**Kick-off: small filter-cap culture flask**

Cell culture laboratories need a single-use flask of the nominal 25 cm² size. Cells attach to its flat floor and grow under a shallow layer of medium. A screw cap lets gas through while it is fully closed. The labs use these by the sleeve and throw them away, so this is a cheap product and cost weighs heavily. Plan for 2,000,000 a year.

**Growing and viewing**
- The flat growth area is 25 cm², within a tenth.
- The normal fill is 7 ml. Up to 10 ml must stay out of the neck when the flask lies level.
- Cells are viewed from below on an inverted microscope. They may sit at most 2 mm above the stage, and the bench must not scratch the viewing face.

**Handling**
- Lying flat with its cap on, the flask fits within 105 × 56 mm.
- Ten filled flasks, caps on, stack under a shelf 300 mm above the one they stand on, and the stack must not slide apart.
- The flask stands on end for filling and does not tip on a 10° slope, even empty.
- A 5 ml serological pipette, 8 mm across, reaches the floor to within 3 mm of its front edge.
- It weighs at most 30 g with 7 ml inside, since waste is paid for by weight.

**Cap**
- It closes within two turns and with at most 0.6 N·m from a gloved hand, with a clear end to the travel.
- A hard twist of 1.5 N·m does no damage.
- Closed, it holds liquid in and keeps microbes out.

**Environment**
- Use is at 37 °C in a humid CO₂ incubator; storage is from −15 to 45 °C.
- The outside is wiped with 70% ethanol.
- Flasks are gamma sterilised in their pack at 25 kGy. They are never autoclaved or reused.

Processes and suppliers are open.

## Design

## What the brief really loads

The forces are small. Nine filled flasks of 27 g press on the lowest one with 9 × 0.027 × 9.81 = 2.4 N. The hard cases are a 1.5 N·m twist on the cap and a knock on the neck. The rest is geometry: medium must stay low, a pipette must get in, and flasks must stack with their caps on.

## A shallow box with one flat seam

A blow-moulded bottle would be one piece, but its floor would vary in thickness and spoil the view, and its inside would be hard to treat for the cells. I choose an open box with a welded lid. The floor can then be polished in the tool and treated before closing.

The seam could run at mid-height, through the neck, but it would then cross the thread and the sealing bore. I put it at 25.3 mm, above the neck's opening into the box, and mould the neck in one with the base. The seam is one flat loop.

The body is 72 × 50.1 mm and 27.6 mm high. A body 40 mm wide would have about 34.4 mm of floor width. The same area then needs 72 mm of floor length, and with the ramp, neck and cap it reaches 105 mm before any shoulders are cut. The chosen width gives 94.5 mm with the cap on. The flat floor is 24.6 cm² between its corner radii.

## Keeping medium out and letting a pipette in

A plain front wall would leave a 4.7 mm step below the neck and trap medium on pouring. A 42° ramp joins the floor to the bore instead. The sill lies 6.5 mm above the bench. Ten millilitres over some 26 cm² stand 3.8 mm deep on a floor at 1.8 mm, so their level is 5.6 mm.

The neck rises at 15°. With a level neck and the sill at the same height, an 8 mm pipette would touch the floor about 8 mm behind the ramp. At 15° it can dip to about 35° and lands 1.6 mm behind it. Drops in the bore also run back into the flask.

Stacking limits the angle from the other side. Flasks nest at a pitch of 26.7 mm, so the cap axes are 26.7 × cos 15° = 25.8 mm apart and the 24.6 mm caps clear each other by at least 1.2 mm. Beyond about 24° they would collide.

The neck is 18.7 mm across at its root and 20 mm nearer the mouth. At 20 mm all the way, it would break up through the weld seam about 2 mm behind the lid's front edge.

## Standing flat, standing up, stacking

A foot rib holds the floor 0.6 mm off the bench. With a 1.2 mm floor, the cells sit 1.8 mm above the stage. The rib also stands over the side walls of the flask below, so a stack hardly bends the lids. The lid has a rim 0.9 mm high, and the body above drops inside it with about 0.2 mm of play a side.

For filling, the flask stands on its rear. The flange sticks out there and the wall is drafted, so without help it would lean by 3.7°. Two upright ribs fill that gap and leave 0.5°.

Walls and lid are 1.4 mm. At 2 mm all round, floor included, the plastic gains about 7 g and the filled flask passes 30 g. The cells would also be too high.

## A seal that closes before the stop

A separate liner would add a piece and another material near the medium. The cap's own plug does the work. Its wall is folded down from the roof, 0.8 mm thick, and ends in a free lip 3 mm long. The lip passes the mouth with more than 0.1 mm of room a side, then wedges into a 7° seat with 0.25 mm of interference on the diameter. The hoop strain is 0.125 / 8.6 = 1.45%, which HDPE takes, though the stress will relax.

The wedge starts 0.125 / tan 7° = 1 mm before the end of travel. The neck's lip then meets the cap's roof, and the hand feels a firm stop.

The thread is 21.5 × 2.5 mm, two-start, right-hand and round. Its 9 mm length at 5 mm a turn makes 1.8 turns; a single start would need 3.6. A 1.5 N·m twist, less some 0.15 N·m of lip drag, pulls with about 1,350 / (10.4 × 0.23 + 9.6 × 0.15) = 350 N at a friction of 0.15. That is 350 / 46 = 8 MPa on the neck's lip and 350 / 67 = 5 MPa in the skirt.

## Breathing through the roof

A hollow boss in the cap carries a bought membrane disc, 10.5 × 0.2 mm. It is hydrophobic PVDF with 0.22 µm pores, which bears gamma, on a polyethylene backing that welds to the cap. Four windows between crossed spokes open 22 mm² in all, and the spokes keep fingers off the disc. Outside the windows, 1.35 mm of land is left for the weld.

## Plastics and tools for two million

Base and lid are medical crystal polystyrene: clear, cheap, good for cell attachment once plasma treated, and sound at 45 °C. Polycarbonate is tougher but dearer, and its heat resistance buys nothing here. The cap is HDPE, soft enough for the lip; ordinary polypropylene turns brittle under gamma.

All three pieces are injection moulded.
- **Base:** the main core leaves through the open top, so the walls have 1° of draft. An angled core forms the bore, which widens all the way to the mouth, and two splits form the thread. The gate is in the rear flange, away from the viewing face.
- **Lid:** a plain two-plate tool, gated at the rear edge.
- **Cap:** an unscrewing core forms the inside while the cavity holds the 72 grip ribs. Core and cavity shut off against each other at the windows. The gate sits in a dimple on the hub.

The lid is welded ultrasonically. Its tongue, 0.85 mm wide, sits in a 1.1 mm groove, and a 0.3 mm energy director stands the lid 0.22 mm proud until it melts. The groove holds the melt.

## Order of assembly

1. Blow dust off the mouldings and plasma treat the floor of the open base.
2. Set the lid's tongue in the groove and weld all round.
3. Leak-test the body through the neck.
4. Lay the membrane in the cap from its open end and weld its edge.
5. Screw the cap on, pack and irradiate.

## Check against the brief

| Target | Verdict |
|---|---|
| 25 cm² within a tenth | Met: 24.6 cm² |
| 10 ml out of the neck | Met when level: 0.9 mm below the sill |
| Cells at most 2 mm up, face protected | Met: 1.8 mm, with the face 0.6 mm off the bench |
| Within 105 × 56 mm | Met: 94.5 × 50.1 mm |
| Ten under 300 mm | Met: 9 × 26.7 + 32.1 = 272 mm |
| Stack does not slide apart | Met: 0.9 mm of nesting |
| No tipping at 10° | Met by estimate: empty, the centre of mass is about 42 mm up and 10 mm inside the flange's edge, which gives 13°, less 1° for the flange's draft |
| Pipette within 3 mm | Met: 1.6 mm |
| At most 30 g with 7 ml | About 27 g estimated; to be weighed |
| Two turns | Met: 1.8 |
| 0.6 N·m to close, clear stop | About 0.5 expected; to be tested |
| 1.5 N·m twist | To be tested: neck and skirt are lightly stressed by the sum above, but it leaves out the bending of the cap's 1.2 mm roof between them |
| Liquid-tight, microbe-tight, gas exchange | To be tested |
| 37 °C, storage, ethanol, gamma | Materials chosen for them; to be tested, above all ethanol on stressed polystyrene |
| Cheap | Not costed: mouldings, tools, membrane, welding and packing must be priced at 2,000,000 a year before release |

The weak spots follow from my own choices. Polystyrene is brittle: I estimate a local 36 MPa at the neck's root under 100 N across its end, against a strength of about 40, so a hard fall on the cap can crack it. That stays open: before release the root needs a larger radius than its present 0.7 mm, with the stress worked out again, and the buyer must say what fall the flask has to survive. The front wall is up to 2.7 mm thick beside the neck's upper half and may show a slight sink. A tilt of only about 3° toward the neck brings 7 ml to the sill, so the shelf must be level and any rocking should go sideways.

design.py (build123d, millimetres) builds the pieces and their assembly, and ends with product, the parts list, where each made piece names the folder of its shop programs. Its other words: bodies: what moves as one, the first standing still; joins: how the copies of a body hold; joints: a tree, each at 0 in the pose drawn; holds_by: the pair that keeps a setting, or hand, or load; flexible: thin and springy; stops: copies that meet at the end of a range; order: each copy with the way it comes from, and how far; show: about six seconds of the product at work; comes_out: pulls right out; bends: pressed aside as the other moves; carries: the load of its use; yearly: how many are made in a year; spec: the ratings, loads, sizes and flows of such a product; fills: oil, gas, sand, potting or vacuum in a vessel, not drawn.

FILE: design.py
"""25 cm2 culture flask with a canted neck and a filter cap."""
from math import cos, isclose, radians, sin, tan

from build123d import *


# Body; insets are measured from the edge of the flange
LENGTH, WIDTH, HEIGHT = 72, 50.1, 27.6
SIDE_LENGTH, FRONT_WIDTH = 47.5, 25
REAR_R, CORNER_R, FLOOR_R = 3, 1.2, 0.6
WALL, FLOOR = 1.4, 1.2
DRAFT, RIB_DRAFT, SHUT_DRAFT = 1, 0.5, 3
SEAM_Z, FLANGE_H, FLANGE_OUT = 25.3, 2.5, 1
FOOT_H, FOOT_W, FOOT_INSET = 0.6, 0.8, 1.6
RAMP_RUN, RAMP_ANGLE, RAMP_R = 7.2, 42, 0.8
RIB_PITCH, RIB_W, RIB_Z = 37, 1.2, 2
PAD_W = 23
PLATE_INSET, RIM_W, RIM_R = 0.2, 1, 0.3
WELD_INSET, GROOVE_W, GROOVE_DEPTH = 1.25, 1.1, 0.5
TONGUE_W, TONGUE_H = 0.85, 0.42
DIRECTOR_W, DIRECTOR_H, DIRECTOR_ANGLE = 0.42, 0.3, 60

# Neck, measured along its axis from the front of the flange
NECK_Z, CANT, NECK_LENGTH = 15.6, 15, 19.2
ROOT_FROM, ROOT_TO, ROOT_D, ROOT_R, NECK_D = -6, 3.5, 18.7, 0.7, 20
BORE_D, THROAT_D, LEAD_IN, LEAD_ANGLE = 17.8, 16.1, 0.6, 30
SEAT_DEPTH, SEAT_LENGTH, SEAT_ANGLE = 6.3, 2.7, 7  # the cone in the bore on which the cap seals
THREAD_D, PITCH, STARTS = 21.5, 2.5, 2
THREAD_LENGTH, LIP_LENGTH = 9, 1.5

# Cap, measured from its open end
CAP_D, CAP_H, BAND_H, CAP_EDGE_R, BLEND_R = 24.6, 14.5, 2, 1, 0.3
SKIRT_D, GRIP_RIBS, GRIP_RIB_R, GRIP_RIB_OUT = 23.8, 72, 0.45, 0.35
ROOF, CAP_WALL, SKIRT_BORE = 1.2, 0.8, 22
MOAT_D, BOSS_D, BOSS_SUNK, CONE_ANGLE = 16, 12.2, 0.5, 12
MOAT_DEPTH = 6
SQUEEZE = 0.25  # the sealing lip's interference on the diameter
SEAL_LIP_H, SEAL_LIP_R = 3, 0.2
VENT_D, HUB_D, SPOKE_W, SPOKE_TURN = 7.8, 4.4, 1.5, 45
DIMPLE_D, DIMPLE_DEPTH = 0.8, 0.1
MEMBRANE_D, MEMBRANE_T = 10.5, 0.2

FRONT_Y, REAR_Y = -LENGTH / 2, LENGTH / 2
RAMP_Y = FRONT_Y + RAMP_RUN
FLANGE_Z = SEAM_Z - FLANGE_H
RAMP = Plane((0, RAMP_Y, FOOT_H), z_dir=(0, sin(radians(RAMP_ANGLE)), cos(radians(RAMP_ANGLE))))
NECK = Plane((0, FRONT_Y, NECK_Z), x_dir=(1, 0, 0), z_dir=(0, -cos(radians(CANT)), sin(radians(CANT))))
NECK_MIDDLE = Plane(NECK.origin, x_dir=(-1, 0, 0), z_dir=NECK.y_dir)
NECK_SECTION = Plane(NECK.origin, x_dir=NECK.y_dir, z_dir=NECK.x_dir)
NECK_AXIS = Axis(NECK.origin, NECK.z_dir)
PAD_FACE = Plane((0, FRONT_Y, FLANGE_Z), x_dir=(1, 0, 0), z_dir=(0, -cos(radians(DRAFT)), sin(radians(DRAFT))))
THREAD_TO = NECK_LENGTH - LIP_LENGTH
THREAD_FROM = THREAD_TO - THREAD_LENGTH
LEAD = STARTS * PITCH
CAP_DEPTH = CAP_H - ROOF
CAP_AT = NECK_LENGTH - CAP_DEPTH
SEAT_TO = NECK_LENGTH - SEAT_DEPTH
BOSS_Z = CAP_H - BOSS_SUNK
MEMBRANE_SEAT = BOSS_Z - CAP_WALL
STANDING = (Align.CENTER, Align.CENTER, Align.MIN)


def lean(height, angle=DRAFT):
    return height * tan(radians(angle))


def prism(inset, z0, z1, angle=DRAFT):
    """The body's six-sided outline at z0, narrowing by angle toward z1."""
    half = [(FRONT_WIDTH / 2, FRONT_Y), (WIDTH / 2, REAR_Y - SIDE_LENGTH), (WIDTH / 2, REAR_Y)]
    with BuildPart() as block:
        with BuildSketch(Plane.XY.offset(z0)) as outline:
            Polygon(*half, *[(-x, y) for x, y in reversed(half)], align=None)
            offset(amount=-inset, kind=Kind.INTERSECTION)
            fillet(outline.vertices().sort_by(Axis.Y)[:4], CORNER_R)
            fillet(outline.vertices().sort_by(Axis.Y)[-2:], max(REAR_R - inset, CORNER_R))
        extrude(amount=z1 - z0)
        draft(block.faces().filter_by(Axis.Z, reverse=True), Plane.XY.offset(z0), angle if z1 > z0 else -angle)
    return block.part


def ridge(inset, width, z0, z1, angle=DRAFT):
    """A drafted rib that runs round the outline, with its root at z0."""
    with BuildPart() as rib:
        add(prism(inset, z0, z1, angle))
        add(prism(inset + width, z0, z1, -angle), mode=Mode.SUBTRACT)
    return rib.part


def tub(wall=0, floor=0, top=SEAM_Z):
    """The box with its ramp, a wall's and a floor's thickness inside the outer faces."""
    with BuildPart() as box:
        add(prism(FLANGE_OUT + wall - lean(top - SEAM_Z), top, FOOT_H + floor))
        split(bisect_by=RAMP.offset(wall))
    return box.part


def chamber():
    """The room inside, rounded where floor and ramp meet the walls."""
    with BuildPart() as room:
        add(tub(WALL, FLOOR))
        fillet(room.faces().filter_by(lambda f: f.normal_at().Z < -0.5).edges(), FLOOR_R)
    return room.part


def seat_radius(along):
    return BORE_D / 2 - lean(SEAT_DEPTH - LEAD_IN, RIB_DRAFT) - lean(SEAT_TO - along, SEAT_ANGLE)


def bore():
    """The way through the neck, from the top of the ramp: throat, conical seat, mouth and lead-in."""
    seat = [(seat_radius(along), along) for along in (SEAT_TO - SEAT_LENGTH, SEAT_TO)]
    with BuildPart() as passage:
        with BuildSketch(NECK_SECTION):
            Polygon((0, ROOT_FROM), (THROAT_D / 2, ROOT_FROM), (THROAT_D / 2 + lean(ROOT_TO - ROOT_FROM, RIB_DRAFT), ROOT_TO), *seat,
                    (BORE_D / 2, NECK_LENGTH - LEAD_IN), (BORE_D / 2 + lean(LEAD_IN, LEAD_ANGLE), NECK_LENGTH), (0, NECK_LENGTH), align=None)
        revolve(axis=NECK_AXIS)
    return passage.part


def neck():
    """The outside of the canted neck: bare length, thread and lip."""
    with BuildPart() as tube:
        with BuildSketch(NECK_SECTION):
            Polygon((0, ROOT_FROM), (ROOT_D / 2, ROOT_FROM), (ROOT_D / 2, ROOT_TO), (NECK_D / 2, THREAD_FROM - LEAD_IN),
                    (THREAD_D / 2, THREAD_FROM), (THREAD_D / 2, THREAD_TO), (NECK_D / 2, THREAD_TO + LEAD_IN),
                    (NECK_D / 2, NECK_LENGTH), (0, NECK_LENGTH), align=None)
        revolve(axis=NECK_AXIS)
    return tube.part


def pad(depth):
    """The patch of the front wall between the flange and the neck's middle, depth out from the flange's face."""
    with BuildPart() as patch:
        with BuildSketch(PAD_FACE):
            Trapezoid(PAD_W, FLANGE_Z, 90 - SHUT_DRAFT, rotation=180, align=(Align.CENTER, Align.MIN))
        extrude(amount=depth, dir=(0, -1, 0))
        split(bisect_by=NECK_MIDDLE)
    return patch.part


def make_base():
    with BuildPart() as base:
        add(tub(top=HEIGHT))
        fillet(base.faces().filter_by(RAMP).edges().sort_by(Axis.Z)[1:], RAMP_R)
        # Weld flange, carried down to the neck as a pad
        add(prism(0, FLANGE_Z, HEIGHT))
        add(pad(-FLANGE_OUT - WALL))
        # The neck's root is blended into pad and wall; all but the neck then ends at the seam
        add(neck())
        fillet(base.edges(Select.NEW).filter_by(GeomType.LINE, reverse=True), ROOT_R)
        split(bisect_by=Plane.XY.offset(SEAM_Z), keep=Keep.BOTTOM)
        add(neck())
        # Two ribs on which the flask stands upright
        with BuildSketch(Plane.XY.offset(FLANGE_Z)):
            with Locations((0, REAR_Y)), GridLocations(RIB_PITCH, 0, 2, 1):
                Rectangle(RIB_W, FLANGE_OUT + WALL, align=(Align.CENTER, Align.MAX))
        extrude(amount=RIB_Z - FLANGE_Z, taper=RIB_DRAFT)
        # Foot rib, open toward the ramp; it drops inside the rim of the flask below
        with BuildPart():
            add(ridge(FOOT_INSET, FOOT_W, FOOT_H + FLOOR / 2, 0))
            split(bisect_by=Plane.XZ.offset(-RAMP_Y), keep=Keep.BOTTOM)
        add([chamber(), bore()], mode=Mode.SUBTRACT)
        # Groove that takes the top plate's tongue and shuts in the melt
        add(ridge(WELD_INSET - GROOVE_W / 2, GROOVE_W, SEAM_Z, SEAM_Z - GROOVE_DEPTH), mode=Mode.SUBTRACT)
    return base.part


def make_top_plate():
    top = HEIGHT - SEAM_Z
    with BuildPart() as plate:
        add(prism(PLATE_INSET, 0, top))
        # Stacking rim
        add(prism(PLATE_INSET + RIM_W, top, WALL), mode=Mode.SUBTRACT)
        fillet(plate.edges().filter_by(Plane.XY).filter_by_position(Axis.Z, WALL / 2, HEIGHT), RIM_R)
        # Tongue that locates the plate in the groove
        add(ridge(WELD_INSET - TONGUE_W / 2, TONGUE_W, 0, -TONGUE_H))
        # Energy director, drawn as moulded: it melts in the weld and spreads under the tongue
        add(ridge(WELD_INSET - DIRECTOR_W / 2, DIRECTOR_W, -TONGUE_H, -TONGUE_H - DIRECTOR_H, DIRECTOR_ANGLE / 2))
    return plate.part


def cap_hollow():
    """The inside of the cap: skirt, thread, the roof that stops the neck, the drafted plug with its free sealing lip, and the membrane's seat."""
    thread, fold = THREAD_FROM - CAP_AT, CAP_H - MOAT_DEPTH - CAP_WALL
    tip = fold - SEAL_LIP_H
    plug = seat_radius(CAP_AT + tip + SEAL_LIP_R) + SQUEEZE / 2
    seat = BOSS_D / 2 - CAP_WALL + lean(CAP_WALL, CONE_ANGLE)
    with BuildPart() as hollow:
        with BuildSketch(Plane.XZ) as section:
            Polygon((0, 0), (SKIRT_BORE / 2 + lean(LEAD_IN, LEAD_ANGLE), 0), (SKIRT_BORE / 2, LEAD_IN), (THREAD_D / 2, thread),
                    (THREAD_D / 2, CAP_DEPTH), (plug + lean(CAP_DEPTH - tip, RIB_DRAFT), CAP_DEPTH),
                    (plug, tip), (plug - CAP_WALL, tip), (plug - CAP_WALL - lean(SEAL_LIP_H, RIB_DRAFT), fold),
                    (seat + lean(MEMBRANE_SEAT - fold, CONE_ANGLE), fold), (seat, MEMBRANE_SEAT), (0, MEMBRANE_SEAT), align=None)
            fillet(section.vertices().filter_by(lambda v: isclose(v.Y, fold) or isclose(v.Y, CAP_DEPTH)), BLEND_R)
            fillet(section.vertices().filter_by(lambda v: isclose(v.Y, tip)), SEAL_LIP_R)
        revolve(axis=Axis.Z)
    return hollow.part


def make_cap():
    floor = CAP_H - MOAT_DEPTH
    with BuildPart() as cap:
        # Band, skirt, and the ring groove round the sunk, conical vent boss
        with BuildSketch(Plane.XZ) as section:
            Polygon((0, 0), (CAP_D / 2, 0), (CAP_D / 2 - lean(BAND_H), BAND_H), (SKIRT_D / 2, BAND_H),
                    (SKIRT_D / 2 - lean(CAP_H - BAND_H), CAP_H), (MOAT_D / 2, CAP_H), (MOAT_D / 2 - lean(MOAT_DEPTH), floor),
                    (BOSS_D / 2 + lean(BOSS_Z - floor, CONE_ANGLE), floor), (BOSS_D / 2, BOSS_Z), (0, BOSS_Z), align=None)
            fillet(section.vertices().group_by(Axis.Y)[-1].sort_by(Axis.X)[-1], CAP_EDGE_R)
            fillet(section.vertices().filter_by_position(Axis.X, VENT_D / 2, BORE_D / 2), BLEND_R)
        revolve(axis=Axis.Z)
        # Grip ribs with round ends
        with BuildPart(mode=Mode.PRIVATE) as rib:
            tip = GRIP_RIB_R - lean(CAP_H - CAP_EDGE_R, RIB_DRAFT)
            Cone(GRIP_RIB_R, tip, CAP_H - CAP_EDGE_R, rotation=(0, 0, 180), align=STANDING)
            fillet(rib.edges().sort_by(Axis.Z)[-1], BLEND_R)
        with PolarLocations(SKIRT_D / 2 + lean(BAND_H) + GRIP_RIB_OUT - GRIP_RIB_R, GRIP_RIBS):
            add(rib.part, rotation=(0, -DRAFT, 0))
        add(cap_hollow(), mode=Mode.SUBTRACT)
        # Four windows between crossed spokes
        with BuildSketch(Plane.XY.offset(BOSS_Z)):
            Circle(VENT_D / 2)
            Circle(HUB_D / 2, mode=Mode.SUBTRACT)
            with PolarLocations(0, 2, SPOKE_TURN, 180):
                Rectangle(BOSS_D, SPOKE_W, mode=Mode.SUBTRACT)
        extrude(amount=-CAP_WALL, mode=Mode.SUBTRACT)
        # Dimple round the gate
        with Locations((0, 0, BOSS_Z)):
            Hole(DIMPLE_D / 2, DIMPLE_DEPTH)
    return cap.part


def make_membrane():
    with BuildPart() as membrane:
        with BuildSketch():
            Circle(MEMBRANE_D / 2)
        extrude(amount=-MEMBRANE_T)
    return membrane.part


def on_neck(along, across=0):
    return list(NECK.from_local_coords((across, 0, along)))


if __name__ == "__main__":
    assembly = Compound(children=[
        Location() * make_base(),  # Base-1
        Location((0, 0, SEAM_Z)) * make_top_plate(),  # Top plate-1
        Location(NECK.offset(CAP_AT)) * make_cap(),  # Cap-1
        Location(NECK.offset(CAP_AT + MEMBRANE_SEAT)) * make_membrane(),  # Membrane-1
    ])

OUTWARD, OPEN = list(NECK.z_dir), 360 * THREAD_LENGTH / LEAD
SEAL_MEETS = 360 * SQUEEZE / 2 / lean(LEAD, SEAT_ANGLE)
CAP_GRIP = on_neck(CAP_AT + CAP_H / 2, SKIRT_D / 2)
BODY_GRIP = [WIDTH / 2 - FLANGE_OUT, 0, HEIGHT / 2]
THREAD = {"d": THREAD_D, "pitch": PITCH, "starts": STARTS}
NECK_THREAD = {**THREAD, "male": True, "from": on_neck(THREAD_FROM), "to": on_neck(THREAD_TO)}
CAP_THREAD = {**THREAD, "male": False, "from": [0, 0, THREAD_FROM - CAP_AT], "to": [0, 0, CAP_DEPTH - BLEND_R]}

product = {
    "name": "25 cm2 culture flask with filter cap",
    "yearly": 2000000,
    "pieces": {
        "Base": {"folder": "base", "material": "PS medical", "finish": "clear", "threads": [NECK_THREAD]},
        "Top plate": {"folder": "top_plate", "material": "PS medical", "finish": "clear"},
        "Cap": {"folder": "cap", "material": "HDPE", "finish": "#00845f plastic", "threads": [CAP_THREAD],
                "flexible": True},  # only the plug's thin lip yields; the skirt is stiff
        "Membrane": {"bought": "hydrophobic vent filter membrane, PVDF 0.22 um on polyethylene backing, disc 10.5 x 0.2",
                     "finish": "white plastic", "grams": 0.01},
    },
    "bodies": {"flask": ["Base-1", "Top plate-1"], "cap": ["Cap-1", "Membrane-1"]},
    "joins": [["Top plate-1", "Base-1", "weld"],  # ultrasonic, all round
              ["Membrane-1", "Cap-1", "weld"]],  # the backing is heat sealed round the windows
    "joints": [{"name": "cap", "type": "screw", "on": "flask", "moves": "cap", "at": on_neck(NECK_LENGTH), "axis": OUTWARD,
                "pitch": LEAD, "range": [0, OPEN], "comes_out": True, "holds_by": ["Cap-1", "Base-1"]}],
    "stops": [{"joint": "cap", "at": 0, "between": ["Cap-1", "Base-1"]}],  # the neck's end meets the roof
    "bends": [["Cap-1", "Base-1"]],  # the seat in the neck squeezes the plug's lip all round, which seals
    "order": [
        {"put": ["Base-1"]},
        {"put": ["Top plate-1"], "from": [0, 0, 1], "travel": 15},
        {"group": "filter cap", "steps": [{"put": ["Cap-1"]}, {"put": ["Membrane-1"], "from": list(-NECK.z_dir), "travel": 20}]},
        {"put": ["@filter cap"], "from": OUTWARD, "travel": 20},  # it is screwed on over the length of the thread
    ],
    "show": [{"move": {"cap": OPEN}, "seconds": 3}, {"move": {"cap": 0}, "seconds": 3}],
    "carries": [{"on": ["Top plate-1"], "newtons": 2.5}],  # a stack of ten filled flasks
    "fills": [{"in": "Base-1", "of": "water", "litres": 0.007}],  # culture medium
    "spec": {
        "size": [None, WIDTH, None], "grams": 27,  # with its 7 ml of medium
        "wetted": ["Base-1", "Top plate-1", "Cap-1", "Membrane-1"], "meets": ["water", "ethanol"], "range_c": [-20, 50],
        "mates": [],
        # Gas diffuses both ways through the membrane, with no pressure behind it
        "flows": [{"of": "air", "bar": 0, "in": on_neck(CAP_AT + BOSS_Z - CAP_WALL / 2, (VENT_D + HUB_D) / 4), "out": [0, 0, HEIGHT / 2]}],
        "loads": [{"joint": "cap", "newton_metres": 0.5}],
        "acts": [
            {"act": "lift", "grip": "Base-1", "at": BODY_GRIP, "by": ["weight"], "curve": [[0, 0], [1, 0.2], [100, 0.2]], "source": "worked"},
            {"act": "tilt onto the rear ribs", "grip": "Base-1", "at": BODY_GRIP, "by": ["weight"],
             "curve": [[0, 0.22], [45, 0.1], [69, 0], [90, -0.08]], "source": "worked"},
            {"act": "screw cap open", "joint": "cap", "from": 0, "to": OPEN, "grip": "Cap-1", "at": CAP_GRIP, "hold": "Base-1",
             "by": [["Cap-1", "Base-1"]], "curve": [[0, 0], [2, 250], [8, 100], [SEAL_MEETS, 3], [OPEN, 2]],
             "source": "half of closing, as usual once the cap has relaxed"},
            {"act": "take the cap off and park it", "grip": "Cap-1", "at": CAP_GRIP, "hold": "Base-1", "by": ["weight"],
             "curve": [[0, 0.02], [15, 0.02]], "source": "worked"},
            {"act": "insert pipette", "mate": "serological pipette 5 ml, tube diameter 8", "at": on_neck(NECK_LENGTH), "hold": "Base-1",
             "by": [], "curve": [[0, 0], [85, 0]], "source": "worked"},
            {"act": "screw cap close", "joint": "cap", "from": OPEN, "to": 0, "grip": "Cap-1", "at": CAP_GRIP, "hold": "Base-1",
             "by": [["Cap-1", "Base-1"]], "curve": [[OPEN, 2], [SEAL_MEETS, 3], [5, 145], [0, 500]],
             "source": "drag of the sealing lip worked at a friction of 0.15; seating torque usual for such flasks"},
            {"act": "stack", "mate": "flask of the same kind", "grip": "Base-1", "at": BODY_GRIP, "by": ["weight"],
             "curve": [[0, 0.27], [30, 0.27], [31, 0]], "source": "worked"},
            {"act": "pour", "grip": "Base-1", "at": BODY_GRIP, "by": ["weight"], "curve": [[0, 0.27], [60, 0.27], [100, 0.2]], "source": "worked"},
        ],
    },
}
